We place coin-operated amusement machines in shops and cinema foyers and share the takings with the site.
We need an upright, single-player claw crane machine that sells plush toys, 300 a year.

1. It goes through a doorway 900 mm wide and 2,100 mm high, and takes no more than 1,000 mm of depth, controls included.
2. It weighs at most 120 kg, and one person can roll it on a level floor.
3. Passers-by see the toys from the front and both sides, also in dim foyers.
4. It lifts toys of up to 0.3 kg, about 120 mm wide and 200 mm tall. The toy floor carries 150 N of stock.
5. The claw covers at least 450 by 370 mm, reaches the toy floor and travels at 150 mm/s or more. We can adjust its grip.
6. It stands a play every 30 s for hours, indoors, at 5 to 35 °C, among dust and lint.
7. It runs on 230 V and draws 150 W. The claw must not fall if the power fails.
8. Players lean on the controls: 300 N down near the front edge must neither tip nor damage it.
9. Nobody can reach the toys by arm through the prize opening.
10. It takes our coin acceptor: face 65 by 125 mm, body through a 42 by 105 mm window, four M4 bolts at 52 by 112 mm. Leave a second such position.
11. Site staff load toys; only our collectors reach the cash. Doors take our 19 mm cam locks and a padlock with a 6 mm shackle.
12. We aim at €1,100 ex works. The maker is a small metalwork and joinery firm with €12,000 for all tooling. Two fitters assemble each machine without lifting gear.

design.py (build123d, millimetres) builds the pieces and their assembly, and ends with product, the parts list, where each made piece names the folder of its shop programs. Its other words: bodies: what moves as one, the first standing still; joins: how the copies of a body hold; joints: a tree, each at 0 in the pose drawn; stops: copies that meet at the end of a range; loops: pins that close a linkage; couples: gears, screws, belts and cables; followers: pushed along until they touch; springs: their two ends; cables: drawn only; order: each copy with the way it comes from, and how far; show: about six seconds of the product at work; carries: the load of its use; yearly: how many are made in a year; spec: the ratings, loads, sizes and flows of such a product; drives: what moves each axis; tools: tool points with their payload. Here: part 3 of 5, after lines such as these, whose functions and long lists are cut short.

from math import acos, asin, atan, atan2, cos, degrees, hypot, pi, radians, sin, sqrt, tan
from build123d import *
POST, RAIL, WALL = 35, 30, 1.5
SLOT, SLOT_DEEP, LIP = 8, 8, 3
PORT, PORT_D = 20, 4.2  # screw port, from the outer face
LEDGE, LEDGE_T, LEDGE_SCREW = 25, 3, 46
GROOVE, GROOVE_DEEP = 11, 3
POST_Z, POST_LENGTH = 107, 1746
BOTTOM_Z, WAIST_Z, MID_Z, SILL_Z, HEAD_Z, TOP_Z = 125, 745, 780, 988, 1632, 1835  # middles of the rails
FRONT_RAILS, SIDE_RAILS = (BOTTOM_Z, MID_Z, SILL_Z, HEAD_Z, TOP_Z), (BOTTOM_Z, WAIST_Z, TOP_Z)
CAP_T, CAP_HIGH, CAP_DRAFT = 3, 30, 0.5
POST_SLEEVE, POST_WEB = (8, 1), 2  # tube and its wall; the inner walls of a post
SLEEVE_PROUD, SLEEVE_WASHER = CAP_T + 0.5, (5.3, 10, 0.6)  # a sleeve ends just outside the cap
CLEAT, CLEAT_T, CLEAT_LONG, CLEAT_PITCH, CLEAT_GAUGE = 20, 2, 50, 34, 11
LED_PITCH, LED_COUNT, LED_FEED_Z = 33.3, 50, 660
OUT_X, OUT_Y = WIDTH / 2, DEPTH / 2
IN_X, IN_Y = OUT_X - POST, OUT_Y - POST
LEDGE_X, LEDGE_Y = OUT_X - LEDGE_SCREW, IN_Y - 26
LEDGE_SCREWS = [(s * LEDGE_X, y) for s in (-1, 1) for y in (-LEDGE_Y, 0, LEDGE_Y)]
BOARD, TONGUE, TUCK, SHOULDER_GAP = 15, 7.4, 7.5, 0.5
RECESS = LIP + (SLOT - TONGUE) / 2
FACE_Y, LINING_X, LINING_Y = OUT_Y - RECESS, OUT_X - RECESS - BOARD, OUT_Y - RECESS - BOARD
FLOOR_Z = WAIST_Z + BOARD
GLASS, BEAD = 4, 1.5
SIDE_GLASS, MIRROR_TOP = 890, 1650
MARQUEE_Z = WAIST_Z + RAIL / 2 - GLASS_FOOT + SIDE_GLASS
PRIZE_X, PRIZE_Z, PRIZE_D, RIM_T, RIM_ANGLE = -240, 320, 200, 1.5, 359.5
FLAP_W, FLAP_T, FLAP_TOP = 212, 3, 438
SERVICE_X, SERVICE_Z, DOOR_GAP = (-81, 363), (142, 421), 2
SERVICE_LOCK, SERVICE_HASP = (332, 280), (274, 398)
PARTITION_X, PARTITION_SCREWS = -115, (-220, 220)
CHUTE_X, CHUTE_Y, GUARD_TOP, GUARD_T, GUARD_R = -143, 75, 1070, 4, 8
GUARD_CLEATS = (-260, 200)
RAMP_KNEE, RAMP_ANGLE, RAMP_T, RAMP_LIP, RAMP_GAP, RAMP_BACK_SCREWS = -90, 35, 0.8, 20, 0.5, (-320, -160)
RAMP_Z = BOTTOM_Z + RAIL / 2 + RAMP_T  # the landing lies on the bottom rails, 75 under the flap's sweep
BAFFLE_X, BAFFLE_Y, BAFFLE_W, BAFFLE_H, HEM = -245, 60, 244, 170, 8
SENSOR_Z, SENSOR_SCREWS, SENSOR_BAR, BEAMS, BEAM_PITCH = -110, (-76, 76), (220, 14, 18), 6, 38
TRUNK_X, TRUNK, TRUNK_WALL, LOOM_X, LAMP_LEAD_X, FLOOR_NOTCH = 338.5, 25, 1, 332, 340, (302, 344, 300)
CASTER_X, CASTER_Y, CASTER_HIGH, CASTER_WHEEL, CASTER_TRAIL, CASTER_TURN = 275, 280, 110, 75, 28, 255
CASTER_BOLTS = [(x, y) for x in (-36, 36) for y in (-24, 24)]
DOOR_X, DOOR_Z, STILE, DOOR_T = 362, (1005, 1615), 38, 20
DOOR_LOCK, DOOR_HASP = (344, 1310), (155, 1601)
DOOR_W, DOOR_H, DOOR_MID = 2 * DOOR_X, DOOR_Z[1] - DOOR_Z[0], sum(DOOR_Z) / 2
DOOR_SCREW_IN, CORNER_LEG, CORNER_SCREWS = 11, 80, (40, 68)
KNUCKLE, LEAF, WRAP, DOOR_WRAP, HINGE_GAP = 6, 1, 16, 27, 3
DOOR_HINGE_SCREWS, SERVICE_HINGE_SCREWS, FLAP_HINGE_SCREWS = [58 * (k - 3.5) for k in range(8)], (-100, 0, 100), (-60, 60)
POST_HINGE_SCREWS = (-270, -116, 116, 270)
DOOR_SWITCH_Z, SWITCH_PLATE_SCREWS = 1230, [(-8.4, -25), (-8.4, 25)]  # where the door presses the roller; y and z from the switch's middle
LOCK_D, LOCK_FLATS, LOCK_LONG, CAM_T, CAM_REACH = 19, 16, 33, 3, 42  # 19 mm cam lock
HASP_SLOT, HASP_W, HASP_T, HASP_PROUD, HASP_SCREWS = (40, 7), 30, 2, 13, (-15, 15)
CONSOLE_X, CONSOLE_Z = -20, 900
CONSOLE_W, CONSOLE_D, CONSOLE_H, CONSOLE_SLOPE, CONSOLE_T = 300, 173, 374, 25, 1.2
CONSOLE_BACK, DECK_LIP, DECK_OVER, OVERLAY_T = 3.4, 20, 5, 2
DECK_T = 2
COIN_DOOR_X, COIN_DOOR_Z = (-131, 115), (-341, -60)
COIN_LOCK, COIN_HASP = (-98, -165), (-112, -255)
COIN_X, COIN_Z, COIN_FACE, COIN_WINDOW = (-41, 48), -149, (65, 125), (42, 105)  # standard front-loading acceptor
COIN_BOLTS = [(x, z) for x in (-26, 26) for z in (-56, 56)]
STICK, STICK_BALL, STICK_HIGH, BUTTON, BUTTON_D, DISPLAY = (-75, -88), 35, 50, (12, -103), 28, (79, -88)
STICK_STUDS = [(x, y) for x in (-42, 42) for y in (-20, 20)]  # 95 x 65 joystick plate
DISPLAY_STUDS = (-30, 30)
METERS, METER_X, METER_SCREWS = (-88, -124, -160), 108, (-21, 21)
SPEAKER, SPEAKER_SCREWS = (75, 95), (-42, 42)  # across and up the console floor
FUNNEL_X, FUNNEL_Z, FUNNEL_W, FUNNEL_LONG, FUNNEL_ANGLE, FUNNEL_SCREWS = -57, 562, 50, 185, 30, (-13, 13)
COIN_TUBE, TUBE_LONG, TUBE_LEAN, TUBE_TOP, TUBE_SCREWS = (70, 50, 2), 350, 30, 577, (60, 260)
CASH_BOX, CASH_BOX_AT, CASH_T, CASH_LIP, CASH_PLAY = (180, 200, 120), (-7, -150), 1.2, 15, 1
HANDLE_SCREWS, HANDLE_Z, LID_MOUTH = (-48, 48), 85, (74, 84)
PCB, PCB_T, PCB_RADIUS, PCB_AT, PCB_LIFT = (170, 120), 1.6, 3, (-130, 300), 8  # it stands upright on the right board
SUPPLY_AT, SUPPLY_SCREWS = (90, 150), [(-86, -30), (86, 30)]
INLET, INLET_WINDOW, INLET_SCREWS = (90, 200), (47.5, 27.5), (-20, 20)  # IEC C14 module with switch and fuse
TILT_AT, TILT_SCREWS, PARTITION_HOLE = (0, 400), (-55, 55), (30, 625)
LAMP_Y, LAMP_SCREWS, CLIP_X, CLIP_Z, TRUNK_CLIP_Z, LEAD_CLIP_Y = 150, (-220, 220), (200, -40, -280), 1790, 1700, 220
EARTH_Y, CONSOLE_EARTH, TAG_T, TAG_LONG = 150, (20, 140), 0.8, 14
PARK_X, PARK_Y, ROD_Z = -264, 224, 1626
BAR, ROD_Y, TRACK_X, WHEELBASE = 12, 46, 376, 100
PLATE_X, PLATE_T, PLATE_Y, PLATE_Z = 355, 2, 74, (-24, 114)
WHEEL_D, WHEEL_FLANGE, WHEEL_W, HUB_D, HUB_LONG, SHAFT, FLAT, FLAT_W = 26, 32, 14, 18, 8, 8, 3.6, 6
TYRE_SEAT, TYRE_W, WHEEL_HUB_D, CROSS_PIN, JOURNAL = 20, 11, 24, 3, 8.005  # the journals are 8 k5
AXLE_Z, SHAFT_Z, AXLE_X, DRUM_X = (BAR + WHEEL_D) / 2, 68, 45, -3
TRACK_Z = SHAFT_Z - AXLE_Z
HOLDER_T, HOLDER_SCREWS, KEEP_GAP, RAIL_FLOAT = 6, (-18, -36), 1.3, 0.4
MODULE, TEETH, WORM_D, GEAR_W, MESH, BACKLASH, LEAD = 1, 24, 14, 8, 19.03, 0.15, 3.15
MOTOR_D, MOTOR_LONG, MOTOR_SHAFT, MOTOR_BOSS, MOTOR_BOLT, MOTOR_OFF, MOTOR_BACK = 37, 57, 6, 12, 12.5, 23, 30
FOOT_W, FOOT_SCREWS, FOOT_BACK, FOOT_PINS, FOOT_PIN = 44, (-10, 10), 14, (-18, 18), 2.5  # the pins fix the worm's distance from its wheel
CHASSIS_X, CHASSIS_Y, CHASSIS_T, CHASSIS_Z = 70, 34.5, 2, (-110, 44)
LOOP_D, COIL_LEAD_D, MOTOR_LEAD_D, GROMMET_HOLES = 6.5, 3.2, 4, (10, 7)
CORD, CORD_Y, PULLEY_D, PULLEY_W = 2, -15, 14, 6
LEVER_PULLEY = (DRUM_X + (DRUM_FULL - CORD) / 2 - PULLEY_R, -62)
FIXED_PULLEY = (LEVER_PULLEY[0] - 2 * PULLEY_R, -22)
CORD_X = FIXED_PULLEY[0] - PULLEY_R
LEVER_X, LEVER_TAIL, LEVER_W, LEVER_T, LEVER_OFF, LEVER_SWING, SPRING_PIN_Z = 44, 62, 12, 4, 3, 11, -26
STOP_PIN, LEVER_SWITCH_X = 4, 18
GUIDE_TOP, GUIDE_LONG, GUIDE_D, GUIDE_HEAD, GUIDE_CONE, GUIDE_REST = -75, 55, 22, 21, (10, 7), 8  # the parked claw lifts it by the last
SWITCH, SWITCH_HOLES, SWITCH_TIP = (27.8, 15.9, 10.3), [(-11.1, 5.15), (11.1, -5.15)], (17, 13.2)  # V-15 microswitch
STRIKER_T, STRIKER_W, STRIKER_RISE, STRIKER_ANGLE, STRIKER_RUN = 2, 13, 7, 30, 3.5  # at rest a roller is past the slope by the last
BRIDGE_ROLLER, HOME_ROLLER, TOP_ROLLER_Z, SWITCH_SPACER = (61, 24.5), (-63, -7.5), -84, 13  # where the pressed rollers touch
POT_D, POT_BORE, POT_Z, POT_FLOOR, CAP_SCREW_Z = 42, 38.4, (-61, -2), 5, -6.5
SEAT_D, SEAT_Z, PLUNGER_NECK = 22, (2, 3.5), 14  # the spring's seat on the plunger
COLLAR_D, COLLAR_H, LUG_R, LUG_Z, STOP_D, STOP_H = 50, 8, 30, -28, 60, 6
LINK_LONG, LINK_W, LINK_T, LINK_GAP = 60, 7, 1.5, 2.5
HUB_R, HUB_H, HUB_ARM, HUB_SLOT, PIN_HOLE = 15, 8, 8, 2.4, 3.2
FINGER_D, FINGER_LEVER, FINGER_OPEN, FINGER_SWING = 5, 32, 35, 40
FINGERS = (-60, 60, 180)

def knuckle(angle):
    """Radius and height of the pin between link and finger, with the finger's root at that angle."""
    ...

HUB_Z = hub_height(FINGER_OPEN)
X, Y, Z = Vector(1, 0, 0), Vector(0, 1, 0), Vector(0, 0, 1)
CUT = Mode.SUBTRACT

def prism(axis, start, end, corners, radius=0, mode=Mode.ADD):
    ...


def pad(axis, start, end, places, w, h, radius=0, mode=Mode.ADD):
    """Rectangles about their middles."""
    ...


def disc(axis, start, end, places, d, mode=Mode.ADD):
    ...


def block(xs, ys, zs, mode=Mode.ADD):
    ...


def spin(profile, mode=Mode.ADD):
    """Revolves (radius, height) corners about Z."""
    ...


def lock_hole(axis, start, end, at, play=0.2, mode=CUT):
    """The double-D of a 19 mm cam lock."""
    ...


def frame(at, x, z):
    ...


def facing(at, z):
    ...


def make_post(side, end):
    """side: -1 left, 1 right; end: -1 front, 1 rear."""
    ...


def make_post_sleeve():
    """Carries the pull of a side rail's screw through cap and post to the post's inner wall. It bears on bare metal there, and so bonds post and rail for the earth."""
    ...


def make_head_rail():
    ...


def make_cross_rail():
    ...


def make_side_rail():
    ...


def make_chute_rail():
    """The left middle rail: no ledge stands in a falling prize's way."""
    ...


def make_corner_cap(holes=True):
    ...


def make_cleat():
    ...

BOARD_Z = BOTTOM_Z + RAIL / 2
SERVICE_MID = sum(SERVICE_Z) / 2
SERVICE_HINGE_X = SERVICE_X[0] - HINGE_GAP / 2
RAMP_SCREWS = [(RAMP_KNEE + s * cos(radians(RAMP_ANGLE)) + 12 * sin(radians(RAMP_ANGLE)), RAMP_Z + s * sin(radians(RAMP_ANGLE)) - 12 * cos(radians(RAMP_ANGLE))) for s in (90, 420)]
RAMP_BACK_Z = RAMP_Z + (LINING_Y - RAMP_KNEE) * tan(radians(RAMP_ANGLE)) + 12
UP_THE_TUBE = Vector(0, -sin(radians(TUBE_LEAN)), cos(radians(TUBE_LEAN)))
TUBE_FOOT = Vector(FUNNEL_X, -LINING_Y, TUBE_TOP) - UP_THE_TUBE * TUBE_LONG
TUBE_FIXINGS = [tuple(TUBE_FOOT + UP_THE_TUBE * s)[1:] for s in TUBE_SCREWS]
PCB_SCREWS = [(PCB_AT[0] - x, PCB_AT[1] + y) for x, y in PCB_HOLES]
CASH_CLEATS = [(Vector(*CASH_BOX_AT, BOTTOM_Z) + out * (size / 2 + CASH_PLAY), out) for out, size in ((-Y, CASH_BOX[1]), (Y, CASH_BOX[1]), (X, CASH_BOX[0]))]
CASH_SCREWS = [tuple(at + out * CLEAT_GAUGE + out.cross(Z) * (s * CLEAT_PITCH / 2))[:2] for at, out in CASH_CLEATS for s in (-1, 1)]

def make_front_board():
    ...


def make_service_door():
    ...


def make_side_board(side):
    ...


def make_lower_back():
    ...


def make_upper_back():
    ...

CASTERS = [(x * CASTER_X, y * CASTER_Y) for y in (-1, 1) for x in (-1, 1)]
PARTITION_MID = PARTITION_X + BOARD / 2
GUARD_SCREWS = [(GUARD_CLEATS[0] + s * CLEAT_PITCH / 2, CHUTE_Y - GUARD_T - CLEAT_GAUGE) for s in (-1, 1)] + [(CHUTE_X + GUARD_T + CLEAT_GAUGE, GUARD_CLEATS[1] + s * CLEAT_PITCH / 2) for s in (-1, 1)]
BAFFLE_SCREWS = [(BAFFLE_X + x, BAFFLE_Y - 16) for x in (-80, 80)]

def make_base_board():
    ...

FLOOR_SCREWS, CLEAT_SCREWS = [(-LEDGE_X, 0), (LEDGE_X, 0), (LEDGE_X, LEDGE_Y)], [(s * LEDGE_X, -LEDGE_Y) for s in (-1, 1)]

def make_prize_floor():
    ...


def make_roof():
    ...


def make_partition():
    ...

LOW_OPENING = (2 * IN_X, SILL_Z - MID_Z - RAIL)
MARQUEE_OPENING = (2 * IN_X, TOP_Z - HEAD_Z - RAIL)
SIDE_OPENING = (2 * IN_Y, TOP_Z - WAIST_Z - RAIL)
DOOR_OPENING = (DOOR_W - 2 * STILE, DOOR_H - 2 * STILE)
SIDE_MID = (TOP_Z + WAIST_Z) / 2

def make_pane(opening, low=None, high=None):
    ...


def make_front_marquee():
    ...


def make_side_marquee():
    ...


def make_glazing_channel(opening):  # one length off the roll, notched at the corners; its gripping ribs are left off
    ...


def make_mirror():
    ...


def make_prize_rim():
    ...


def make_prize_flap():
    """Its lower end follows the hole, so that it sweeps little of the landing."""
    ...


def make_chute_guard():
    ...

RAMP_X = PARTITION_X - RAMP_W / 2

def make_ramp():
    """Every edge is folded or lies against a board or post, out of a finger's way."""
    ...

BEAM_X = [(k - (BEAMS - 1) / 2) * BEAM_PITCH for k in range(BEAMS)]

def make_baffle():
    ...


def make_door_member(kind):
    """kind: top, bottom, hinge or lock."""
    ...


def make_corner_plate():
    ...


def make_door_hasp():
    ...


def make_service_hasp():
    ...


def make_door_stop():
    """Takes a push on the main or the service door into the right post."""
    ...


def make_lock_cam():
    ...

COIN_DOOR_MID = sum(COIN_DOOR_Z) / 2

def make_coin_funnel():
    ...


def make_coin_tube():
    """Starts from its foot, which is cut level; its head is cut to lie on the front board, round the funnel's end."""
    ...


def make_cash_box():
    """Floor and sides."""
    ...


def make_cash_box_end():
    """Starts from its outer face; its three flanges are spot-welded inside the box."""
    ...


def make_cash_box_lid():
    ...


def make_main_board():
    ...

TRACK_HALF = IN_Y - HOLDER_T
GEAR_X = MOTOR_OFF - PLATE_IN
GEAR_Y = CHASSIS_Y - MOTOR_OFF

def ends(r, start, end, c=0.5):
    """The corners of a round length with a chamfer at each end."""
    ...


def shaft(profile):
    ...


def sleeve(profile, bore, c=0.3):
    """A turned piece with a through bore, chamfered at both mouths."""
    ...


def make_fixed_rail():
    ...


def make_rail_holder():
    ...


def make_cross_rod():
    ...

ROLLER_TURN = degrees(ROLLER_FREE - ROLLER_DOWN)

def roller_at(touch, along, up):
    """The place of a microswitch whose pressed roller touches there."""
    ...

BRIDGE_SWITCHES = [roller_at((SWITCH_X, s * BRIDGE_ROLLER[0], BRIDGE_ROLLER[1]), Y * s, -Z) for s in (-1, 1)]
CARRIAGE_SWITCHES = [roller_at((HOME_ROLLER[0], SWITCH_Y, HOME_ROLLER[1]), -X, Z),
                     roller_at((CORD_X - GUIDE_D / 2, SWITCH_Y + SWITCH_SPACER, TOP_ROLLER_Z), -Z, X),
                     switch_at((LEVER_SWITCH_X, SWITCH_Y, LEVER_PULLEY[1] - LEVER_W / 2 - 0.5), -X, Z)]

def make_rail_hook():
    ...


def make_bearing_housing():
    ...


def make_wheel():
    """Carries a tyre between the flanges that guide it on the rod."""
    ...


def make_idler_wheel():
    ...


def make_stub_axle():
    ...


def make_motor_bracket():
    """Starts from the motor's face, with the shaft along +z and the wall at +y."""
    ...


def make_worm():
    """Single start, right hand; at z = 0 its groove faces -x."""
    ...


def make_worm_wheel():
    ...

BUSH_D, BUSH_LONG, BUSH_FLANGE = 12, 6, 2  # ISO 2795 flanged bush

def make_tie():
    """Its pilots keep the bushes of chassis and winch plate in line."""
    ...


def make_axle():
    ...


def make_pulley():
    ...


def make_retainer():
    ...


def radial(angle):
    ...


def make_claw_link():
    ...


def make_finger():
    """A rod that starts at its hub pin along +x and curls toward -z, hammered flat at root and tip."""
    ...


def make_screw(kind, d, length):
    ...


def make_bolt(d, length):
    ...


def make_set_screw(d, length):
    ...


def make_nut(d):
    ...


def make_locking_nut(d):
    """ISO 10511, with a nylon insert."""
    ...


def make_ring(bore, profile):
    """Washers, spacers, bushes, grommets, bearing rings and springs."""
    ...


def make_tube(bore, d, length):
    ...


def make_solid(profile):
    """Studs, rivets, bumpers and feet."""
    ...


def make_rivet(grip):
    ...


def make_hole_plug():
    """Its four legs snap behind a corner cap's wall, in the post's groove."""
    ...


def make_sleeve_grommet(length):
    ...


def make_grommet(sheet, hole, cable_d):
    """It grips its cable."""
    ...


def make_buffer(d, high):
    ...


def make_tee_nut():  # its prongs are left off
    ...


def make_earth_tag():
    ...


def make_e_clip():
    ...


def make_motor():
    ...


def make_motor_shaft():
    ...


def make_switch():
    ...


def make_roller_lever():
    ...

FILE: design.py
def make_hinge_leaf(length, side, depth, wrap, screws=(), edge_screws=(), reach=WRAP):
    """One leaf of a wrap-round piano hinge, with the pin along z. It runs back through the gap by depth, then behind its board. side -1 carries the pin."""
    count, r, near, far = 9, KNUCKLE / 2, side * (HINGE_GAP / 2 - LEAF), side * HINGE_GAP / 2
    step = length / count
    with BuildPart() as leaf:
        block((near, far), (0, depth + (LEAF if wrap else 0)), (-length / 2, length / 2))
        if wrap:
            block((near, side * (reach + 1)), (depth, depth + LEAF), (-wrap / 2, wrap / 2))
        for k in range(count):
            low, own = k * step - length / 2, k % 2 == (side > 0)
            if own:
                disc("z", low + 0.2 * (k > 0), low + step - 0.2 * (k < count - 1), [(0, 0)], KNUCKLE)
            else:
                disc("z", low - 0.2, low + step + 0.2, [(0, 0)], 2 * r + 0.2, CUT)
        disc("z", -length / 2, length / 2, [(0, 0)], 2.4 if side < 0 else 2.5, Mode.ADD if side < 0 else CUT)
        if screws:
            disc("y", depth, depth + LEAF, [(side * screws[0], z) for z in screws[1]], 4, CUT)
        if edge_screws:
            disc("x", near, far, [(edge_screws[0], z) for z in edge_screws[1]], 4, CUT)
    return leaf.part


def make_flap_hinge_leaf(side):
    """One leaf of a flat hinge along x; side 1 is screwed to the board and carries the pin, side -1 holds the flap."""
    with BuildPart() as leaf:
        block((-75, 75), (-4, -3) if side > 0 else (-1, 0), (0, 20) if side > 0 else (-18, 0))
        if side > 0:
            block((-75, 75), (-3, -2), (0, 1.5))
        for k in range(5):
            own = k % 2 == (side < 0)
            disc("x", 30 * k - 75 + (0.2 if own else -0.2) * (k > 0), 30 * k - 45 - (0.2 if own else -0.2) * (k < 4), [(0, 0)], KNUCKLE + 0.2 * (not own), Mode.ADD if own else CUT)
        disc("x", -75, 75, [(0, 0)], 2.4 if side > 0 else 2.5, Mode.ADD if side > 0 else CUT)
        disc("y", -4, 0, [(x, 12 * side) for x in FLAP_HINGE_SCREWS], 4, CUT)
    return leaf.part


def make_lock_barrel():
    """Starts from the door's face, with +z outward."""
    with BuildPart() as barrel:
        lock_hole("z", 0, -30, (0, 0), 0, Mode.ADD)
        shaft([(11.5, 0), (11.5, 1.5), (9.5, 3.5)])
        disc("z", 3.5, -30, [(0, 0)], 13, CUT)
    return barrel.part


def make_lock_plug():
    with BuildPart() as plug:
        disc("z", 3.5, -LOCK_LONG, [(0, 0)], 12.9)
        pad("z", -LOCK_LONG, 0.1 - LOCK_LONG - CAM_T, [(0, 0)], 7, 7, 0.6)
        pad("z", 3.5, -8, [(0, 0)], 1.6, 8, mode=CUT)
        disc("z", -LOCK_LONG - CAM_T, 8 - LOCK_LONG, [(0, 0)], 5, CUT)
    return plug.part


def make_coin_plate(acceptor):
    """The face of a coin position, with its slot, reject knob and return cup; the acceptor has its body behind."""
    with BuildPart() as plate:
        pad("y", 0, -4, [(0, 0)], *COIN_FACE, 6)
        pad("y", -3, -4, [(0, 0)], COIN_FACE[0] - 20, COIN_FACE[1] - 14, 4, CUT)
        pad("y", -3, -9, [(-6, 32)], 14, 38, 7)
        pad("y", -3, -9, [(-6, 32)], 3, 29, mode=CUT)
        disc("y", -3, -12, [(12, 30)], 11)
        pad("y", -3, -5, [(0, -3)], 38, 20, 2)
        pad("y", -3, -15, [(-4, -42)], 16, 34, 6)
        pad("y", -3, -15, [(-4, -37)], 6, 28, mode=CUT)
        disc("y", 0, -4, COIN_BOLTS, 4.3, CUT)
        if acceptor:
            pad("y", 0, 105, [(0, 0)], COIN_WINDOW[0] - 2, COIN_WINDOW[1] - 3, 2)
    return plate.part


def make_joystick_base():
    with BuildPart() as base:
        pad("z", 0, -1.6, [(0, 0)], 95, 65, 4)
        pad("z", -1.6, -32, [(0, 0)], 62, 62, 5)
        disc("z", 0, -1.6, STICK_STUDS, 4.5, CUT)
        with Locations((0, 0, -8)):
            Sphere(8.05, mode=CUT)
        spin([(0, 0), (7.6, 0), (6, -5), (6, -11), (11, -32), (0, -32)], CUT)
    return base.part


STICK_PIVOT = -CONSOLE_T - 8


def make_joystick_lever():
    shoulder = STICK_HIGH - STICK_PIVOT - STICK_BALL / 2 + 1
    with BuildPart() as lever:
        shaft([(4.5, -26), (4.5, shoulder), (3, shoulder), (3, shoulder + 9.5)])
        Sphere(8)
    return lever.part


def make_joystick_ball():
    with BuildPart() as ball:
        Sphere(STICK_BALL / 2)
        disc("z", -STICK_BALL / 2 + 1, -STICK_BALL, [(0, 0)], 20, CUT)
        disc("z", -5, -STICK_BALL / 2, [(0, 0)], 6, CUT)
    return ball.part


def make_button_body():
    with BuildPart() as body:
        shaft([(9, -42), (9, -26), (BUTTON_D / 2, -26), (BUTTON_D / 2, 0), (17.5, 0), (17.5, 2), (15, 4.5)])
        disc("z", 4.5, -9, [(0, 0)], 25.2, CUT)
    return body.part


def make_button_cap():
    return make_solid([(12.5, -6), (12.5, 7), (11, 8.5), (6, 9.5)])


def make_display():
    with BuildPart() as display:
        pad("z", 0, -1.6, [(0, 0)], 43, 29, 2)
        pad("z", 0, -1.6, [(0, 0)], 70, 10, 5)
        pad("z", 0, DECK_T + OVERLAY_T, [(0, 0)], 39, 25, 2)
        block((-10, 10), (8, 14), (-1.6, -9))
        disc("z", 0, -1.6, [(x, 0) for x in DISPLAY_STUDS], 4.5, CUT)
    return display.part


def make_meter():
    with BuildPart() as meter:
        pad("y", 0, -3, [(0, 0)], 50, 28, 2)
        pad("y", 0, 32, [(0, 0)], 30, 22, 1)
        pad("y", -2, -3, [(0, 0)], 24, 8, mode=CUT)
        disc("y", 0, -3, [(x, 0) for x in METER_SCREWS], 3.2, CUT)
    return meter.part


def make_potentiometer():
    with BuildPart() as pot:
        sleeve([(8.5, -10), (8.5, 0), (3.5, 0), (3.5, 7)], 5.1, 0)
    return pot.part


def make_speaker():
    with BuildPart() as speaker:
        pad("z", 0, 2, [(0, 0)], 16, 98, 8)
        shaft([(36, 0), (36, 3), (20, 14), (20, 27)])
        spin([(0, 0), (31, 0), (9, 10), (0, 10)], CUT)
        disc("z", 0, 2, [(0, y) for y in SPEAKER_SCREWS], 4.5, CUT)
    return speaker.part


def make_power_supply():
    with BuildPart() as supply:
        pad("z", 0, 30, [(0, 0)], 159, 97, 1.5)
        pad("z", 0, 1.2, SUPPLY_SCREWS, 18, 14, 3)
        block((-35, 35), (-48.5, -34), (14, 30), CUT)
        pad("z", 29, 30, [(10 * k, 8) for k in range(-6, 7)], 4, 55, mode=CUT)
        disc("z", 0, 1.2, SUPPLY_SCREWS, 4, CUT)
    return supply.part


def make_mains_inlet():
    with BuildPart() as inlet:
        pad("y", 0, 3, [(0, 0)], 58, 50, 5)
        pad("y", 0, -26, [(0, 0)], INLET_WINDOW[0] - 0.5, INLET_WINDOW[1] - 0.5, 2)
        prism("y", 3, -13, [(-21, -9), (3, -9), (3, 3), (-2, 8), (-16, 8), (-21, 3)], mode=CUT)
        pad("y", 3, 7, [(15, 0)], 11, 19, 1)
        disc("y", 0, 3, [(0, z) for z in INLET_SCREWS], 4, CUT)
    return inlet.part


def make_prize_sensor():
    """A row of beams across the chute, which the reflector sends back."""
    long, deep, high = SENSOR_BAR
    with BuildPart() as sensor:
        pad("y", 0, -deep, [(0, 0)], long, high, 2)
        disc("y", 0, 1, [(x, 0) for x in BEAM_X], 8)
        disc("y", 0, -7, [(x, 0) for x in SENSOR_SCREWS], 3, CUT)
    return sensor.part


def make_reflector():
    with BuildPart() as tape:
        pad("y", 0, -0.6, [(0, 0)], SENSOR_BAR[0], 50)
    return tape.part


def make_trunking():
    """Starts from the wall that it sticks to."""
    w, high = TRUNK / 2, MIRROR_TOP - FLOOR_Z
    with BuildPart() as trunking:
        block((-w, w), (TRUNK_WALL - TRUNK, 0), (0, high))
        block((TRUNK_WALL - w, w - TRUNK_WALL), (-TRUNK, -TRUNK_WALL), (0, high), CUT)
    return trunking.part


def make_trunking_lid():  # its snap beads are left off
    with BuildPart() as lid:
        block((-TRUNK / 2, TRUNK / 2), (-TRUNK, TRUNK_WALL - TRUNK), (0, MIRROR_TOP - FLOOR_Z))
    return lid.part


def make_handle():
    (a, b), out = HANDLE_SCREWS, 26
    with BuildLine() as path:
        FilletPolyline((a, 0), (a, -out), (b, -out), (b, 0), radius=10)
    with BuildPart() as handle:
        with BuildSketch(Plane((a, 0, 0), z_dir=-Y)):
            Circle(5)
        sweep(path=path.wire())
        disc("y", 0, -10, [(x, 0) for x in HANDLE_SCREWS], 4, CUT)
    return handle.part


def make_tilt_switch():
    with BuildPart() as tilt:
        pad("x", 0, 1.5, [(0, 0)], 30, 124, 3)
        pad("x", 1.5, 28, [(0, 42), (0, -38)], 26, 4)
        disc("z", -36, -40, [(16, 0)], 18, CUT)
        disc("z", 40, -32, [(16, 0)], 3)
        disc("z", -28, -46, [(16, 0)], 11)
        disc("x", 0, 1.5, [(0, z) for z in TILT_SCREWS], 4, CUT)
    return tilt.part


def make_lamp():
    with BuildPart() as lamp:
        block((-290, 290), (-24, 24), (0, -1))
        block((-290, 290), (-10, 10), (-1, -20))
        pad("x", -290, -280, [(0, -30)], 20, 24, 3)
        pad("x", 280, 290, [(0, -30)], 20, 24, 3)
        disc("x", -280, 280, [(0, -31)], 16)
        disc("z", 0, -1, [(x, 17) for x in LAMP_SCREWS], 4, CUT)
    return lamp.part


def make_light_strip():
    with BuildPart() as strip:
        pad("x", 0, 0.6, [(0, 0)], GROOVE - 1, LED_COUNT * LED_PITCH)
        pad("x", 0.6, 2.4, [(0, (k + 0.5 - LED_COUNT / 2) * LED_PITCH) for k in range(LED_COUNT)], 5, 5)
    return strip.part


def make_clip(bore, off):
    """A nylon P-clip round the x axis, screwed to a wall at +y."""
    with BuildPart() as clip:
        disc("x", -5, 5, [(0, 0)], bore + 2.4)
        block((-5, 5), (0, off), (bore / 2, bore / 2 + 1.2))
        block((-5, 5), (off - 1.5, off), (bore / 2, bore / 2 + 14))
        disc("x", -5, 5, [(0, 0)], bore, CUT)
        disc("y", off - 1.5, off, [(0, bore / 2 + 9)], 4, CUT)
    return clip.part


def make_caster_plate():
    with BuildPart() as plate:
        pad("z", 0, -3, [(0, 0)], 95, 70, 8)
        shaft([(8, -16), (8, -9), (26, -9), (29, -3)])
        disc("z", 0, -3, CASTER_BOLTS, 9, CUT)
    return plate.part


def make_caster_fork():
    axle = CASTER_WHEEL / 2 - CASTER_HIGH
    with BuildPart() as fork:
        sleeve([(30, -16), (30, -11), (27, -9.1)], 16.1, 0)
        for s in (-1, 1):
            prism("y", s * 17, s * 20, [(-22, -15), (CASTER_TRAIL - 14, axle - 12, 10), (CASTER_TRAIL + 15, axle - 12, 10), (CASTER_TRAIL + 22, -32), (56, -15)])
        block((20, 56), (-20, 20), (-17, -14))
        prism("y", -16, 16, [(50, -15), (50, -18), (72, -28), (84, -40), (104, -34), (104, -31), (85, -36), (75, -25), (56, -15)])  # brake pedal
        disc("y", -24, 24, [(CASTER_TRAIL, axle)], 8)
        for s in (-1, 1):
            disc("y", s * 20, s * 25, [(CASTER_TRAIL, axle)], 14)
    return fork.part


def make_caster_wheel():
    r = CASTER_WHEEL / 2
    return make_ring(8.1, [(9, -16.8), (9, -11), (r - 10, -11), (r - 9, -15), (r, -15, 5), (r, 15, 5), (r - 9, 15), (r - 10, 11), (9, 11), (9, 16.8)])


def make_toy():
    """A sitting plush cat, facing -y."""
    with BuildPart() as toy:
        spin([(0, 0), (46, 0, 18), (34, 90, 20), (14, 104), (0, 104)])
        pad("y", -38, 38, [(0, 138)], 116, 84, 41)
        fillet(toy.edges().filter_by(lambda e: abs(abs(e.center().Y) - 38) < 0.01 and e.center().Z > 95), 28)
        for s in (-1, 1):
            prism("y", -8, 8, [(s * 18, 165), (s * 50, 150), (s * 48, 202, 6)])
            for x, z, long in ((25, 18, 58), (36, 68, 42)):
                with Locations(Plane((s * x, 0, z), z_dir=-Y)):
                    Cylinder(15, long - 10, align=(Align.CENTER, Align.CENTER, Align.MIN))
                    with Locations((0, 0, long - 12)):
                        Sphere(16.5)
    return toy.part


# Places


def along(at, z, y):
    return frame(at, Vector(y).cross(z), z)


def drive_places(at, to_wall, forward, side):
    """Worm wheel, motor and worm of one drive. to_wall: the wheel's axis; forward: the motor shaft's; side: where the worm lies."""
    wheel = along(at, to_wall, forward)
    motor = wheel * along((side * MESH, -MOTOR_BACK, 0), Y, Z)
    return wheel, motor, motor * Rot(0, 0, 180 if side > 0 else 0)


SIDES = (-1, 1)
CORNERS = [(x, y) for y in SIDES for x in SIDES]
CONSOLE, BRIDGE, CARRIAGE = Vector(CONSOLE_X, -FACE_Y, CONSOLE_Z), Vector(0, PARK_Y, ROD_Z), Vector(PARK_X, PARK_Y, ROD_Z)
CLAW = CARRIAGE + (CORD_X, CORD_Y, GUIDE_TOP - GUIDE_LONG)
DOOR_Y, PANE_X, PANE_Y = LIP - OUT_Y, OUT_X - LIP - SLOT / 2, LIP + SLOT / 2 - OUT_Y
DOOR_SWITCH = roller_at((IN_X - PLATE_T - SWITCH[2] / 2, DOOR_Y + DOOR_T, DOOR_SWITCH_Z), Z, -Y)
DOOR_PIN = Vector(-DOOR_X - HINGE_GAP / 2, -OUT_Y - KNUCKLE / 2, DOOR_MID)
SERVICE_PIN = Vector(SERVICE_HINGE_X, -FACE_Y - KNUCKLE / 2, SERVICE_MID)
COIN_PIN = CONSOLE + (COIN_DOOR_X[1] + HINGE_GAP / 2, -CONSOLE_D - KNUCKLE / 2, COIN_DOOR_MID)
FLAP_PIN = Vector(PRIZE_X, FLAP_T + 1 - LINING_Y, FLAP_TOP + 4)
LOCKS = [frame((DOOR_LOCK[0], DOOR_Y, DOOR_LOCK[1]), X, -Y), frame((SERVICE_LOCK[0], -FACE_Y, SERVICE_LOCK[1]), X, -Y), frame(CONSOLE + (COIN_LOCK[0], -CONSOLE_D, COIN_LOCK[1]), -X, -Y)]
DRIVES = [drive_places(BRIDGE + (GEAR_X, -WHEELBASE / 2, SHAFT_Z), -X, -Y, -1)] + [drive_places(CARRIAGE + (x, GEAR_Y, AXLE_Z), Y, Z, 1) for x in (AXLE_X, DRUM_X)]
WHEELS = [along(BRIDGE + (s * TRACK_X, -WHEELBASE / 2, SHAFT_Z), X * -s, -Y) for s in SIDES] + [along(CARRIAGE + (x, s * ROD_Y, AXLE_Z), Y * s, Z) for x in (AXLE_X, -AXLE_X) for s in SIDES]
SWITCHES = [Pos(BRIDGE) * place for place in BRIDGE_SWITCHES] + [Pos(CARRIAGE) * place for place in CARRIAGE_SWITCHES]
ROLLER_TURNS = (0, ROLLER_TURN, ROLLER_TURN, ROLLER_TURN)  # front, back, home and top switch, with the gantry parked
SWIVELS = [Location((x, y, CASTER_HIGH), (0, 0, CASTER_TURN)) for x, y in CASTERS]
CONSOLE_FLOOR = Location(CONSOLE + (0, CONSOLE_T + 0.5 - CONSOLE_D, 2 - CONSOLE_H), (-CONSOLE_SLOPE, 0, 0))
HUB_PINS = [CLAW + radial(a) * HUB_R + Z * HUB_Z for a in FINGERS]
LUG_PINS = [CLAW + radial(a) * LUG_R + Z * LUG_Z for a in FINGERS]
KNEE_PINS = [CLAW + radial(a) * knuckle(FINGER_OPEN)[0] + Z * knuckle(FINGER_OPEN)[1] for a in FINGERS]
PIN_AXES = [radial(a + 90) for a in FINGERS]
LEVER_PIVOT = CARRIAGE + (LEVER_X, LEVER_OFF - CHASSIS_Y, LEVER_PULLEY[1])
PULLEYS = [CARRIAGE + (x, CORD_Y, z) for x, z in (FIXED_PULLEY, LEVER_PULLEY)]
LEVER_SPRING = LEVER_PIVOT + (LEVER_TAIL - LEVER_X, LEVER_T / 2, LEVER_W / 2)
LEVER_SPRING_LONG = SPRING_PIN_Z - 1.5 - LEVER_PULLEY[1] - LEVER_W / 2  # from lever to pin; hooked round both, the spring is stretched to 34
GUIDE_SPRING, GUIDE_SPRING_LONG = CLAW + Z * 3, CHASSIS_Z[0] - BUSH_FLANGE - GUIDE_TOP + GUIDE_LONG - 3
PLUNGER = CLAW + Z * (HUB_Z + HUB_H / 2)
CLAW_SPRING, CLAW_SPRING_LONG = PLUNGER + Z * SEAT_Z[1], POT_Z[0] - HUB_Z - HUB_H / 2 - SEAT_Z[1]
PCB_X, CLIP_Y, LAMP_Z, TRUNK_Y = LINING_X - PCB_LIFT, LINING_Y - 9.8, TOP_Z - 11, LINING_Y - GLASS
LEAD_CLIP = Vector(LAMP_LEAD_X, LEAD_CLIP_Y, LAMP_Z)
CASH_ENDS = [Location((CASH_BOX_AT[0], CASH_BOX_AT[1] + s * CASH_BOX[1] / 2, BOTTOM_Z), (0, 0, 90 + 90 * s)) for s in SIDES]
EARTH_SEATS = [Pos(LEDGE_X, EARTH_Y, BOTTOM_Z + LEDGE_T), CONSOLE_FLOOR * Pos(*CONSOLE_EARTH, CONSOLE_T)]
EARTH_TAGS = [EARTH_SEATS[k] * Location((0, 0, z), (0, 0, turn)) for k, z, turn in ((0, 3.7, 180), (0, 3.7 + TAG_T, 270), (1, 0.5, 270))]
TOYS = [(300, -255, 0), (170, -255, 0), (-70, -250, 0), (-300, -255, 0), (300, -110, 90), (300, 60, 90), (290, 200, 90), (-30, 210, 0)]  # place and turn

if __name__ == "__main__":
    cross_rail, side_rail, corner_cap, cleat, corner_plate = make_cross_rail(), make_side_rail(), make_corner_cap(), make_cleat(), make_corner_plate()
    post_sleeve, sleeve_washer, lead_grommet = make_post_sleeve(), make_tube(*SLEEVE_WASHER), make_sleeve_grommet(POST - GROOVE_DEEP - 0.2)
    hole_plug, cash_box_end, handle = make_hole_plug(), make_cash_box_end(), make_handle()
    side_glass, side_marquee, side_channel = make_pane(SIDE_OPENING, high=MARQUEE_Z - SIDE_MID), make_side_marquee(), make_glazing_channel(SIDE_OPENING)
    caster_plate, caster_fork, caster_wheel, caster_bolt, tee_nut = make_caster_plate(), make_caster_fork(), make_caster_wheel(), make_bolt(8, 20), make_tee_nut()
    lock_barrel, lock_plug, lock_nut, lock_cam, door_stop = make_lock_barrel(), make_lock_plug(), make_nut(19), make_lock_cam(), make_door_stop()
    light_strip, lamp, loom_clip, spacer, toy = make_light_strip(), make_lamp(), make_clip(10, 9.8), make_tube(4.2, 8, PCB_LIFT), make_toy()
    earth_tag, toothed_washer = make_earth_tag(), make_tube(4.3, 8, 0.5)
    post_grommet = make_grommet(POST_WEB, GROMMET_HOLES[1], 4.5)
    meter, potentiometer, pot_shaft, pot_nut = make_meter(), make_potentiometer(), make_solid([(2.5, -8), (2.5, 7.1), (3, 7.1), (3, 18)]), make_nut(7)
    clinch_nut, stud, m4_nut, m6_washer = make_ring(6, [(4.35, -0.9), (4.35, 0), (5.5, 0), (5.5, 4)]), make_solid([(2, 0), (2, 9.5), (1.55, 10)]), make_nut(4), make_tube(6.4, 12, 1.6)
    fixed_rail, rail_holder, front_buffer, cross_rod, rail_hook = make_fixed_rail(), make_rail_holder(), make_buffer(25, 40), make_cross_rod(), make_rail_hook()
    housing, inner_ring, outer_ring = make_bearing_housing(), make_tube(8, 12.5, 7), make_ring(13, ends(11, 0, 7, 0.3))
    wheel, idler, stub_axle, e_clip, axle = make_wheel(), make_idler_wheel(), make_stub_axle(), make_e_clip(), make_axle()
    tyre, spring_pin = make_tube(TYRE_SEAT, WHEEL_D, TYRE_W), make_ring(1.8, ends(CROSS_PIN / 2 + 0.02, 0, HUB_D, 0.3))
    motor, motor_shaft, motor_bracket, worm, worm_wheel = make_motor(), make_motor_shaft(), make_motor_bracket(), make_worm(), make_worm_wheel()
    switch, roller_lever, switch_spacer, buffer = make_switch(), make_roller_lever(), make_tube(3.2, 6, SWITCH_SPACER), make_buffer(20, 10)
    tie, bracket_pin = make_tie(), make_ring(1.5, ends(FOOT_PIN / 2 + 0.02, 0, 6, 0.2))

    bush = make_ring(SHAFT, [(8, -BUSH_FLANGE), (8, 0), (BUSH_D / 2 + 0.02, 0), (BUSH_D / 2 + 0.02, BUSH_LONG)])
    retainer, pulley, finger, link = make_retainer(), make_pulley(), make_finger(), make_claw_link()
    link_rivet, hub_rivet, m3_nut = make_rivet(LINK_GAP + 2 * LINK_T), make_rivet(HUB_ARM), make_nut(3)
    m3 = {length: make_screw("pan", 3, length) for length in (6, 8, 12, 16, 20, 25)}
    m4 = {length: make_screw("pan", 4, length) for length in (6, 8, 10, 12, 16, 20, 35)}
    button = {size: make_screw("button", *size) for size in ((4, 6), (4, 8), (4, 12), (5, 8), (5, 10), (5, 55), (6, 16), (6, 25))}
    tapping = {size: make_screw("tapping", *size) for size in ((2.9, 6.5), (3.5, 9.5), (3.5, 13), (3.5, 19), (3.5, 22), (4.2, 16), (4.2, 19), (4.2, 22), (4.2, 38))}
    locking_nut, stop_pin = {d: make_locking_nut(d) for d in (3, 4)}, make_screw("cap", STOP_PIN, 10)
    bracket_nut = make_ring(4, [(2.7, -0.9), (2.7, 0), (3.95, 0), (3.95, 2)])
    rail_screw, set_screw = make_screw("cap", 5, 20), {size: make_set_screw(*size) for size in ((3, 4), (3, 8), (4, 8))}
    door_back = DOOR_Y + DOOR_T
    sleeves = [facing((x * (OUT_X - PORT), y * OUT_Y, z), Y * -y) for z in SIDE_RAILS for x, y in CORNERS if y > 0 or z != WAIST_Z]
    door_corners = [frame((x * DOOR_X, door_back, DOOR_MID + z * DOOR_H / 2), X * -x if x * z < 0 else Z * -z, Y) for x, z in CORNERS]
    holders = [frame((x * TRACK_X, y * IN_Y, ROD_Z + TRACK_Z), X * y, Y * -y) for x, y in CORNERS]
    guard_bolts = [(Vector(x, CHUTE_Y, FLOOR_Z + CLEAT_GAUGE), Y) for x, _ in GUARD_SCREWS[:2]] + [(Vector(CHUTE_X, y, FLOOR_Z + CLEAT_GAUGE), -X) for _, y in GUARD_SCREWS[2:]]
    studs = [CONSOLE + (STICK[0] + x, STICK[1] + y, 0) for x, y in STICK_STUDS] + [CONSOLE + (DISPLAY[0] + x, DISPLAY[1], 0) for x in DISPLAY_STUDS]
    coin_bolts = [CONSOLE + (cx + x, -CONSOLE_D, COIN_Z + z) for cx in COIN_X for x, z in COIN_BOLTS]
    caster_bolts = [Vector(cx + x, cy + y, CASTER_HIGH) for cx, cy in CASTERS for x, y in CASTER_BOLTS]
    drum_place, guide_x = along(CARRIAGE + (DRUM_X, CORD_Y, AXLE_Z), Y, Z), CARRIAGE + (CORD_X, CORD_Y, 0)

    assembly = Compound(children=[
        Location((-OUT_X, -OUT_Y, POST_Z)) * make_post(-1, -1),  # Front left post-1
        Location((OUT_X, -OUT_Y, POST_Z)) * make_post(1, -1),  # Front right post-1
        Location((-OUT_X, OUT_Y, POST_Z)) * make_post(-1, 1),  # Rear left post-1
        Location((OUT_X, OUT_Y, POST_Z)) * make_post(1, 1),  # Rear right post-1
        *[frame((0, -OUT_Y, z), Y, X) * cross_rail for z in FRONT_RAILS if z != HEAD_Z],  # Cross rail
        *[frame((0, OUT_Y, z), -Y, -X) * cross_rail for z in SIDE_RAILS],  # Cross rail
        frame((0, -OUT_Y, HEAD_Z), Y, X) * make_head_rail(),  # Head rail-1
        *[frame((s * OUT_X, 0, z), X * -s, Y * (s if z == BOTTOM_Z else -s)) * side_rail for z in SIDE_RAILS for s in SIDES if (z, s) != (WAIST_Z, -1)],  # Side rail
        frame((-OUT_X, 0, WAIST_Z), X, Y) * make_chute_rail(),  # Chute rail-1
        *[facing((s * (IN_X + 2), y * (OUT_Y - PORT), z), X * s) * rail_screw for y, rails in ((-1, FRONT_RAILS), (1, SIDE_RAILS)) for z in rails for s in SIDES],  # Rail screw
        *[frame((x * OUT_X, y * OUT_Y, z), X * -x if x * y * up > 0 else Y * -y, Z * up) * corner_cap for z, up in ((POST_Z, -1), (POST_Z + POST_LENGTH, 1)) for x, y in CORNERS],  # Corner cap
        *[facing((x * (OUT_X + CAP_T + 0.22), y * (OUT_Y - PORT), z), X * x) * hole_plug for z in (BOTTOM_Z, TOP_Z) for x, y in CORNERS],  # Hole plug
        *[facing((x * (OUT_X - PORT), y * (OUT_Y + SLEEVE_PROUD + SLEEVE_WASHER[2]), z), Y * y) * button[5, 55] for z in (BOTTOM_Z, TOP_Z) for x, y in CORNERS],  # Corner screw
        *[facing((s * (OUT_X - PORT), OUT_Y + SLEEVE_PROUD + SLEEVE_WASHER[2], WAIST_Z), Y) * button[5, 55] for s in SIDES],  # Waist screw
        *[place * post_sleeve for place in sleeves],  # Post sleeve
        *[place * Pos(0, 0, -SLEEVE_PROUD - SLEEVE_WASHER[2]) * sleeve_washer for place in sleeves],  # Sleeve washer
        *[facing((s * IN_X, PORT + 2 - OUT_Y, LED_FEED_Z), X * s) * lead_grommet for s in SIDES],  # Lead grommet
        *[frame((s * IN_X, -LEDGE_Y - CLEAT_PITCH / 2, WAIST_Z - LEDGE_T), X * -s, Y * -s) * cleat for s in SIDES],  # Cleat
        frame((GUARD_CLEATS[0], CHUTE_Y - GUARD_T, FLOOR_Z), -Y, -X) * cleat,  # Cleat-3
        frame((CHUTE_X + GUARD_T, GUARD_CLEATS[1], FLOOR_Z), X, -Y) * cleat,  # Cleat-4
        *[frame(at, out, out.cross(Z)) * cleat for at, out in CASH_CLEATS],  # Cleat
        *[facing((s * (IN_X - CLEAT_T), -LEDGE_Y - CLEAT_PITCH, WAIST_Z - LEDGE_T - CLEAT_GAUGE), X * -s) * tapping[4.2, 16] for s in SIDES],  # Post screw
        *[facing((x * TRACK_X, y * (TRACK_HALF - STRIKER_T * (x < 0)), ROD_Z + TRACK_Z + z), Y * -y) * tapping[4.2, 16] for x, y in CORNERS for z in HOLDER_SCREWS],  # Post screw
        *[facing((x, y, WAIST_Z - LEDGE_T - CLEAT_T), -Z) * tapping[4.2, 19] for x, y in CLEAT_SCREWS],  # Cleat screw
        *[Location((s * (OUT_X - GROOVE_DEEP), PORT - OUT_Y, POST_Z + POST_LENGTH / 2), (0, 0, 90 - 90 * s)) * light_strip for s in SIDES],  # Light strip
        Location((0, 0, BOTTOM_Z - BOARD)) * make_base_board(),  # Base board-1
        Location((0, 0, WAIST_Z)) * make_prize_floor(),  # Prize floor-1
        Location((0, 0, TOP_Z)) * make_roof(),  # Roof-1
        Location((0, -FACE_Y, BOARD_Z)) * make_front_board(),  # Front board-1
        Location((-OUT_X + RECESS, 0, BOARD_Z), (0, 0, -90)) * make_side_board(-1),  # Left board-1
        Location((OUT_X - RECESS, 0, BOARD_Z), (0, 0, 90)) * make_side_board(1),  # Right board-1
        Location((0, FACE_Y, BOARD_Z), (0, 0, 180)) * make_lower_back(),  # Lower back-1
        Location((0, FACE_Y, FLOOR_Z), (0, 0, 180)) * make_upper_back(),  # Upper back-1
        Location((PARTITION_X, 0, BOTTOM_Z)) * make_partition(),  # Partition-1
        *[facing((x, y, BOTTOM_Z - BOARD), -Z) * tapping[4.2, 22] for x, y in LEDGE_SCREWS],  # Ledge screw
        *[facing((x, y, z + BOARD), Z) * tapping[4.2, 22] for z, places in ((WAIST_Z, FLOOR_SCREWS), (TOP_Z, LEDGE_SCREWS)) for x, y in places],  # Ledge screw
        *[facing((PARTITION_MID, y, z), Z * up) * tapping[4.2, 38] for z, up in ((BOTTOM_Z - BOARD, -1), (FLOOR_Z, 1)) for y in PARTITION_SCREWS],  # Partition screw
        *[Location((x, y, CASTER_HIGH)) * caster_plate for x, y in CASTERS],  # Caster plate
        *[place * caster_fork for place in SWIVELS],  # Caster fork
        *[place * facing((CASTER_TRAIL, 0, CASTER_WHEEL / 2 - CASTER_HIGH), Y) * caster_wheel for place in SWIVELS],  # Caster wheel
        *[facing(p - Z * 3, -Z) * caster_bolt for p in caster_bolts],  # Caster bolt
        *[Location(p + Z * BOARD) * tee_nut for p in caster_bolts],  # Caster nut
        Location((0, PANE_Y, (MID_Z + SILL_Z) / 2)) * make_pane(LOW_OPENING),  # Low pane-1
        Location((0, PANE_Y, (MID_Z + SILL_Z) / 2)) * make_glazing_channel(LOW_OPENING),  # Low channel-1
        Location((0, PANE_Y, (HEAD_Z + TOP_Z) / 2)) * make_front_marquee(),  # Front marquee-1
        Location((0, PANE_Y, (HEAD_Z + TOP_Z) / 2)) * make_glazing_channel(MARQUEE_OPENING),  # Marquee channel-1
        *[Location((s * PANE_X, 0, SIDE_MID), (0, 0, 90)) * side_glass for s in SIDES],  # Side pane
        *[Location((s * PANE_X, 0, SIDE_MID), (0, 0, 90)) * side_marquee for s in SIDES],  # Side marquee
        *[Location((s * PANE_X, 0, SIDE_MID), (0, 0, 90)) * side_channel for s in SIDES],  # Side channel
        Location((0, LINING_Y, FLOOR_Z)) * make_mirror(),  # Mirror-1
        frame((PRIZE_X, -FACE_Y, PRIZE_Z), Z, Y) * make_prize_rim(),  # Prize rim-1
        Location((PRIZE_X, -LINING_Y, FLAP_TOP)) * make_prize_flap(),  # Prize flap-1
        Location(FLAP_PIN) * make_flap_hinge_leaf(1),  # Flap hinge-1
        Location(FLAP_PIN) * make_flap_hinge_leaf(-1),  # Flap hinge leaf-1
        *[facing(FLAP_PIN + (x, -1 - FLAP_T, -12), -Y) * m3[8] for x in FLAP_HINGE_SCREWS],  # Flap screw
        *[facing(FLAP_PIN + (x, 0, -12), Y) * m3_nut for x in FLAP_HINGE_SCREWS],  # Flap nut
        Location((CHUTE_X, CHUTE_Y, FLOOR_Z)) * make_chute_guard(),  # Chute guard-1
        *[facing(p, out) * m4[10] for p, out in guard_bolts],  # Guard screw
        *[facing(p - out * (GUARD_T + CLEAT_T), -out) * m4_nut for p, out in guard_bolts],  # Nut
        Location((RAMP_X, RAMP_KNEE, RAMP_Z)) * make_ramp(),  # Ramp-1
        Location((BAFFLE_X, BAFFLE_Y, WAIST_Z)) * make_baffle(),  # Baffle-1
        Location((BAFFLE_X, BAFFLE_Y - 1, WAIST_Z + SENSOR_Z)) * make_prize_sensor(),  # Prize sensor-1
        Location((BAFFLE_X, LINING_Y, WAIST_Z + SENSOR_Z)) * make_reflector(),  # Reflector-1
        Location((TRUNK_X, TRUNK_Y, FLOOR_Z)) * make_trunking(),  # Trunking-1
        Location((TRUNK_X, TRUNK_Y, FLOOR_Z)) * make_trunking_lid(),  # Trunking lid-1
        *[Location((x, CLIP_Y, CLIP_Z)) * loom_clip for x in CLIP_X],  # Loom clip
        frame((LOOM_X, CLIP_Y, TRUNK_CLIP_Z), Z, -X) * loom_clip,  # Loom clip-4
        frame(LEAD_CLIP, -Y, -X) * make_clip(5, TOP_Z - LAMP_Z),  # Lead clip-1
        Location((FUNNEL_X, -LINING_Y, FUNNEL_Z)) * make_coin_funnel(),  # Coin funnel-1
        frame(TUBE_FOOT, X, UP_THE_TUBE) * make_coin_tube(),  # Coin tube-1
        *[facing((FUNNEL_X - COIN_TUBE[0] / 2 + COIN_TUBE[2], y, z), X) * tapping[3.5, 22] for y, z in TUBE_FIXINGS],  # Tube screw
        Location((*CASH_BOX_AT, BOTTOM_Z)) * make_cash_box(),  # Cash box-1
        *[place * cash_box_end for place in CASH_ENDS],  # Cash box end
        *[place * Pos(0, 0, HANDLE_Z) * handle for place in CASH_ENDS],  # Handle
        *[place * facing((x, CASH_T, HANDLE_Z), Y) * m4[8] for place in CASH_ENDS for x in HANDLE_SCREWS],  # Handle screw
        Location((*CASH_BOX_AT, BOTTOM_Z + CASH_BOX[2])) * make_cash_box_lid(),  # Cash box lid-1
        Location((*SUPPLY_AT, BOTTOM_Z)) * make_power_supply(),  # Power supply-1
        Location((INLET[0], FACE_Y, INLET[1])) * make_mains_inlet(),  # Mains inlet-1
        Location((PARTITION_X + BOARD, *TILT_AT)) * make_tilt_switch(),  # Tilt switch-1
        frame((PCB_X, *PCB_AT), -Y, -X) * make_main_board(),  # Main board-1
        *[facing((PCB_X, y, z), X) * spacer for y, z in PCB_SCREWS],  # Spacer
        *[facing((PARTITION_X + BOARD, y, z), X) * spacer for y, z in TUBE_FIXINGS],  # Spacer
        *[facing((PCB_X - PCB_T, y, z), -X) * tapping[3.5, 19] for y, z in PCB_SCREWS],  # Board screw
        *[Location((0, s * (LAMP_Y - 17), TOP_Z), (0, 0, 90 - 90 * s)) * lamp for s in SIDES],  # Lamp
        *[facing(SERVICE_PIN + (s * 10, KNUCKLE / 2 + BOARD + LEAF, z), Y) * tapping[3.5, 13] for s in SIDES for z in SERVICE_HINGE_SCREWS],  # Service hinge screw
        *[facing((SERVICE_HASP[0] + x, HASP_T - LINING_Y, SERVICE_HASP[1] + 40), Y) * tapping[3.5, 13] for x in HASP_SCREWS],  # Front screw
        *[facing(FLAP_PIN + (x, -3, 12), Y) * tapping[3.5, 13] for x in FLAP_HINGE_SCREWS],  # Front screw
        *[facing((FUNNEL_X + x, 1 - LINING_Y, FUNNEL_Z - 16), Y) * tapping[3.5, 13] for x in FUNNEL_SCREWS],  # Front screw
        *[facing((PARTITION_X + BOARD, y, z), X) * tapping[3.5, 22] for y, z in RAMP_SCREWS],  # Ramp screw
        *[facing((x, LINING_Y - RAMP_T, RAMP_BACK_Z), -Y) * tapping[3.5, 13] for x in RAMP_BACK_SCREWS],  # Ramp back screw
        *[facing((x, y, FLOOR_Z + CLEAT_T), Z) * tapping[3.5, 13] for x, y in GUARD_SCREWS],  # Floor screw
        *[facing((x, y, WAIST_Z - 1), -Z) * tapping[3.5, 13] for x, y in BAFFLE_SCREWS],  # Floor screw
        *[facing((x, y, BOTTOM_Z + CLEAT_T), Z) * tapping[3.5, 13] for x, y in CASH_SCREWS],  # Floor screw
        *[facing((x, LINING_Y - 1.5, z), -Y) * tapping[3.5, 13] for x, z in [(x, CLIP_Z + 14) for x in CLIP_X] + [(LOOM_X - 14, TRUNK_CLIP_Z)]],  # Clip screw
        facing(LEAD_CLIP + (-11.5, 0, TOP_Z - LAMP_Z - 1.5), -Z) * tapping[3.5, 13],  # Clip screw-5
        *[facing((SUPPLY_AT[0] + x, SUPPLY_AT[1] + y, BOTTOM_Z + 1.2), Z) * tapping[3.5, 13] for x, y in SUPPLY_SCREWS],  # Supply screw
        *[facing((INLET[0], FACE_Y + 3, INLET[1] + z), Y) * tapping[3.5, 13] for z in INLET_SCREWS],  # Inlet screw
        *[facing((PARTITION_X + BOARD + 1.5, TILT_AT[0], TILT_AT[1] + z), X) * tapping[3.5, 13] for z in TILT_SCREWS],  # Tilt screw
        *[facing((x, s * LAMP_Y, TOP_Z - 1), -Z) * tapping[3.5, 13] for s in SIDES for x in LAMP_SCREWS],  # Lamp screw
        *[facing((BAFFLE_X + x, BAFFLE_Y, WAIST_Z + SENSOR_Z), Y) * m3[6] for x in SENSOR_SCREWS],  # Sensor screw
        facing((LEDGE_X, EARTH_Y, BOTTOM_Z), -Z) * m4[12],  # Earth screw-1
        CONSOLE_FLOOR * Pos(CONSOLE_EARTH) * stud,  # Earth stud-1
        *[place * toothed_washer for place in EARTH_SEATS],  # Toothed washer
        *[place * earth_tag for place in EARTH_TAGS],  # Earth tag
        *[place * m4_nut for place in (EARTH_SEATS[0] * Pos(0, 0, 0.5), *[tag * Pos(0, 0, TAG_T) for tag in EARTH_TAGS[1:]])],  # Earth nut
        Location((SERVICE_X[0], -FACE_Y, SERVICE_Z[0])) * make_service_door(),  # Service door-1
        Location(SERVICE_PIN) * make_hinge_leaf(260, -1, KNUCKLE / 2 + BOARD, 260, (10, SERVICE_HINGE_SCREWS)),  # Service hinge-1
        Location(SERVICE_PIN) * make_hinge_leaf(260, 1, KNUCKLE / 2 + BOARD, 260, (10, SERVICE_HINGE_SCREWS)),  # Service hinge leaf-1
        Location((SERVICE_HASP[0], -FACE_Y, SERVICE_HASP[1])) * make_service_hasp(),  # Service hasp-1
        frame((-DOOR_X, DOOR_Y, DOOR_MID), X, Z) * make_door_member("hinge"),  # Hinge stile-1
        frame((DOOR_X, DOOR_Y, DOOR_MID), -X, -Z) * make_door_member("lock"),  # Lock stile-1
        frame((0, DOOR_Y, DOOR_Z[1]), -Z, X) * make_door_member("top"),  # Door top-1
        frame((0, DOOR_Y, DOOR_Z[0]), Z, -X) * make_door_member("bottom"),  # Door bottom-1
        Location((0, DOOR_Y + DOOR_T / 2, DOOR_MID)) * make_pane(DOOR_OPENING),  # Door pane-1
        Location((0, DOOR_Y + DOOR_T / 2, DOOR_MID)) * make_glazing_channel(DOOR_OPENING),  # Door channel-1
        *[place * corner_plate for place in door_corners],  # Corner plate
        *[place * Pos(*p, 1.5) * tapping[3.5, 9.5] for place in door_corners for k in CORNER_SCREWS for p in ((k, DOOR_SCREW_IN), (DOOR_SCREW_IN, k))],  # Door screw
        *[facing((DOOR_SCREW_IN - DOOR_X, door_back + LEAF, DOOR_MID + z), Y) * tapping[3.5, 9.5] for z in DOOR_HINGE_SCREWS],  # Door screw
        Location(DOOR_PIN) * make_hinge_leaf(600, -1, KNUCKLE / 2 + POST, 0, edge_screws=(KNUCKLE / 2 + LIP + DOOR_T + 6, POST_HINGE_SCREWS)),  # Door hinge-1
        Location(DOOR_PIN) * make_hinge_leaf(600, 1, KNUCKLE / 2 + LIP + DOOR_T, 440, (DOOR_SCREW_IN + HINGE_GAP / 2, DOOR_HINGE_SCREWS), reach=DOOR_WRAP),  # Door hinge leaf-1
        *[facing((LEAF - IN_X, door_back + 6, DOOR_MID + z), X) * tapping[3.5, 9.5] for z in POST_HINGE_SCREWS],  # Jamb screw
        *[facing((DOOR_HASP[0] + x, RAIL + HASP_T - OUT_Y, HEAD_Z + 8), Y) * tapping[3.5, 9.5] for x in HASP_SCREWS],  # Jamb screw
        *[facing(DOOR_SWITCH.position + (SWITCH[2] / 2, y, z), -X) * tapping[3.5, 9.5] for y, z in SWITCH_PLATE_SCREWS],  # Jamb screw
        Location((DOOR_HASP[0], DOOR_Y, DOOR_HASP[1])) * make_door_hasp(),  # Door hasp-1
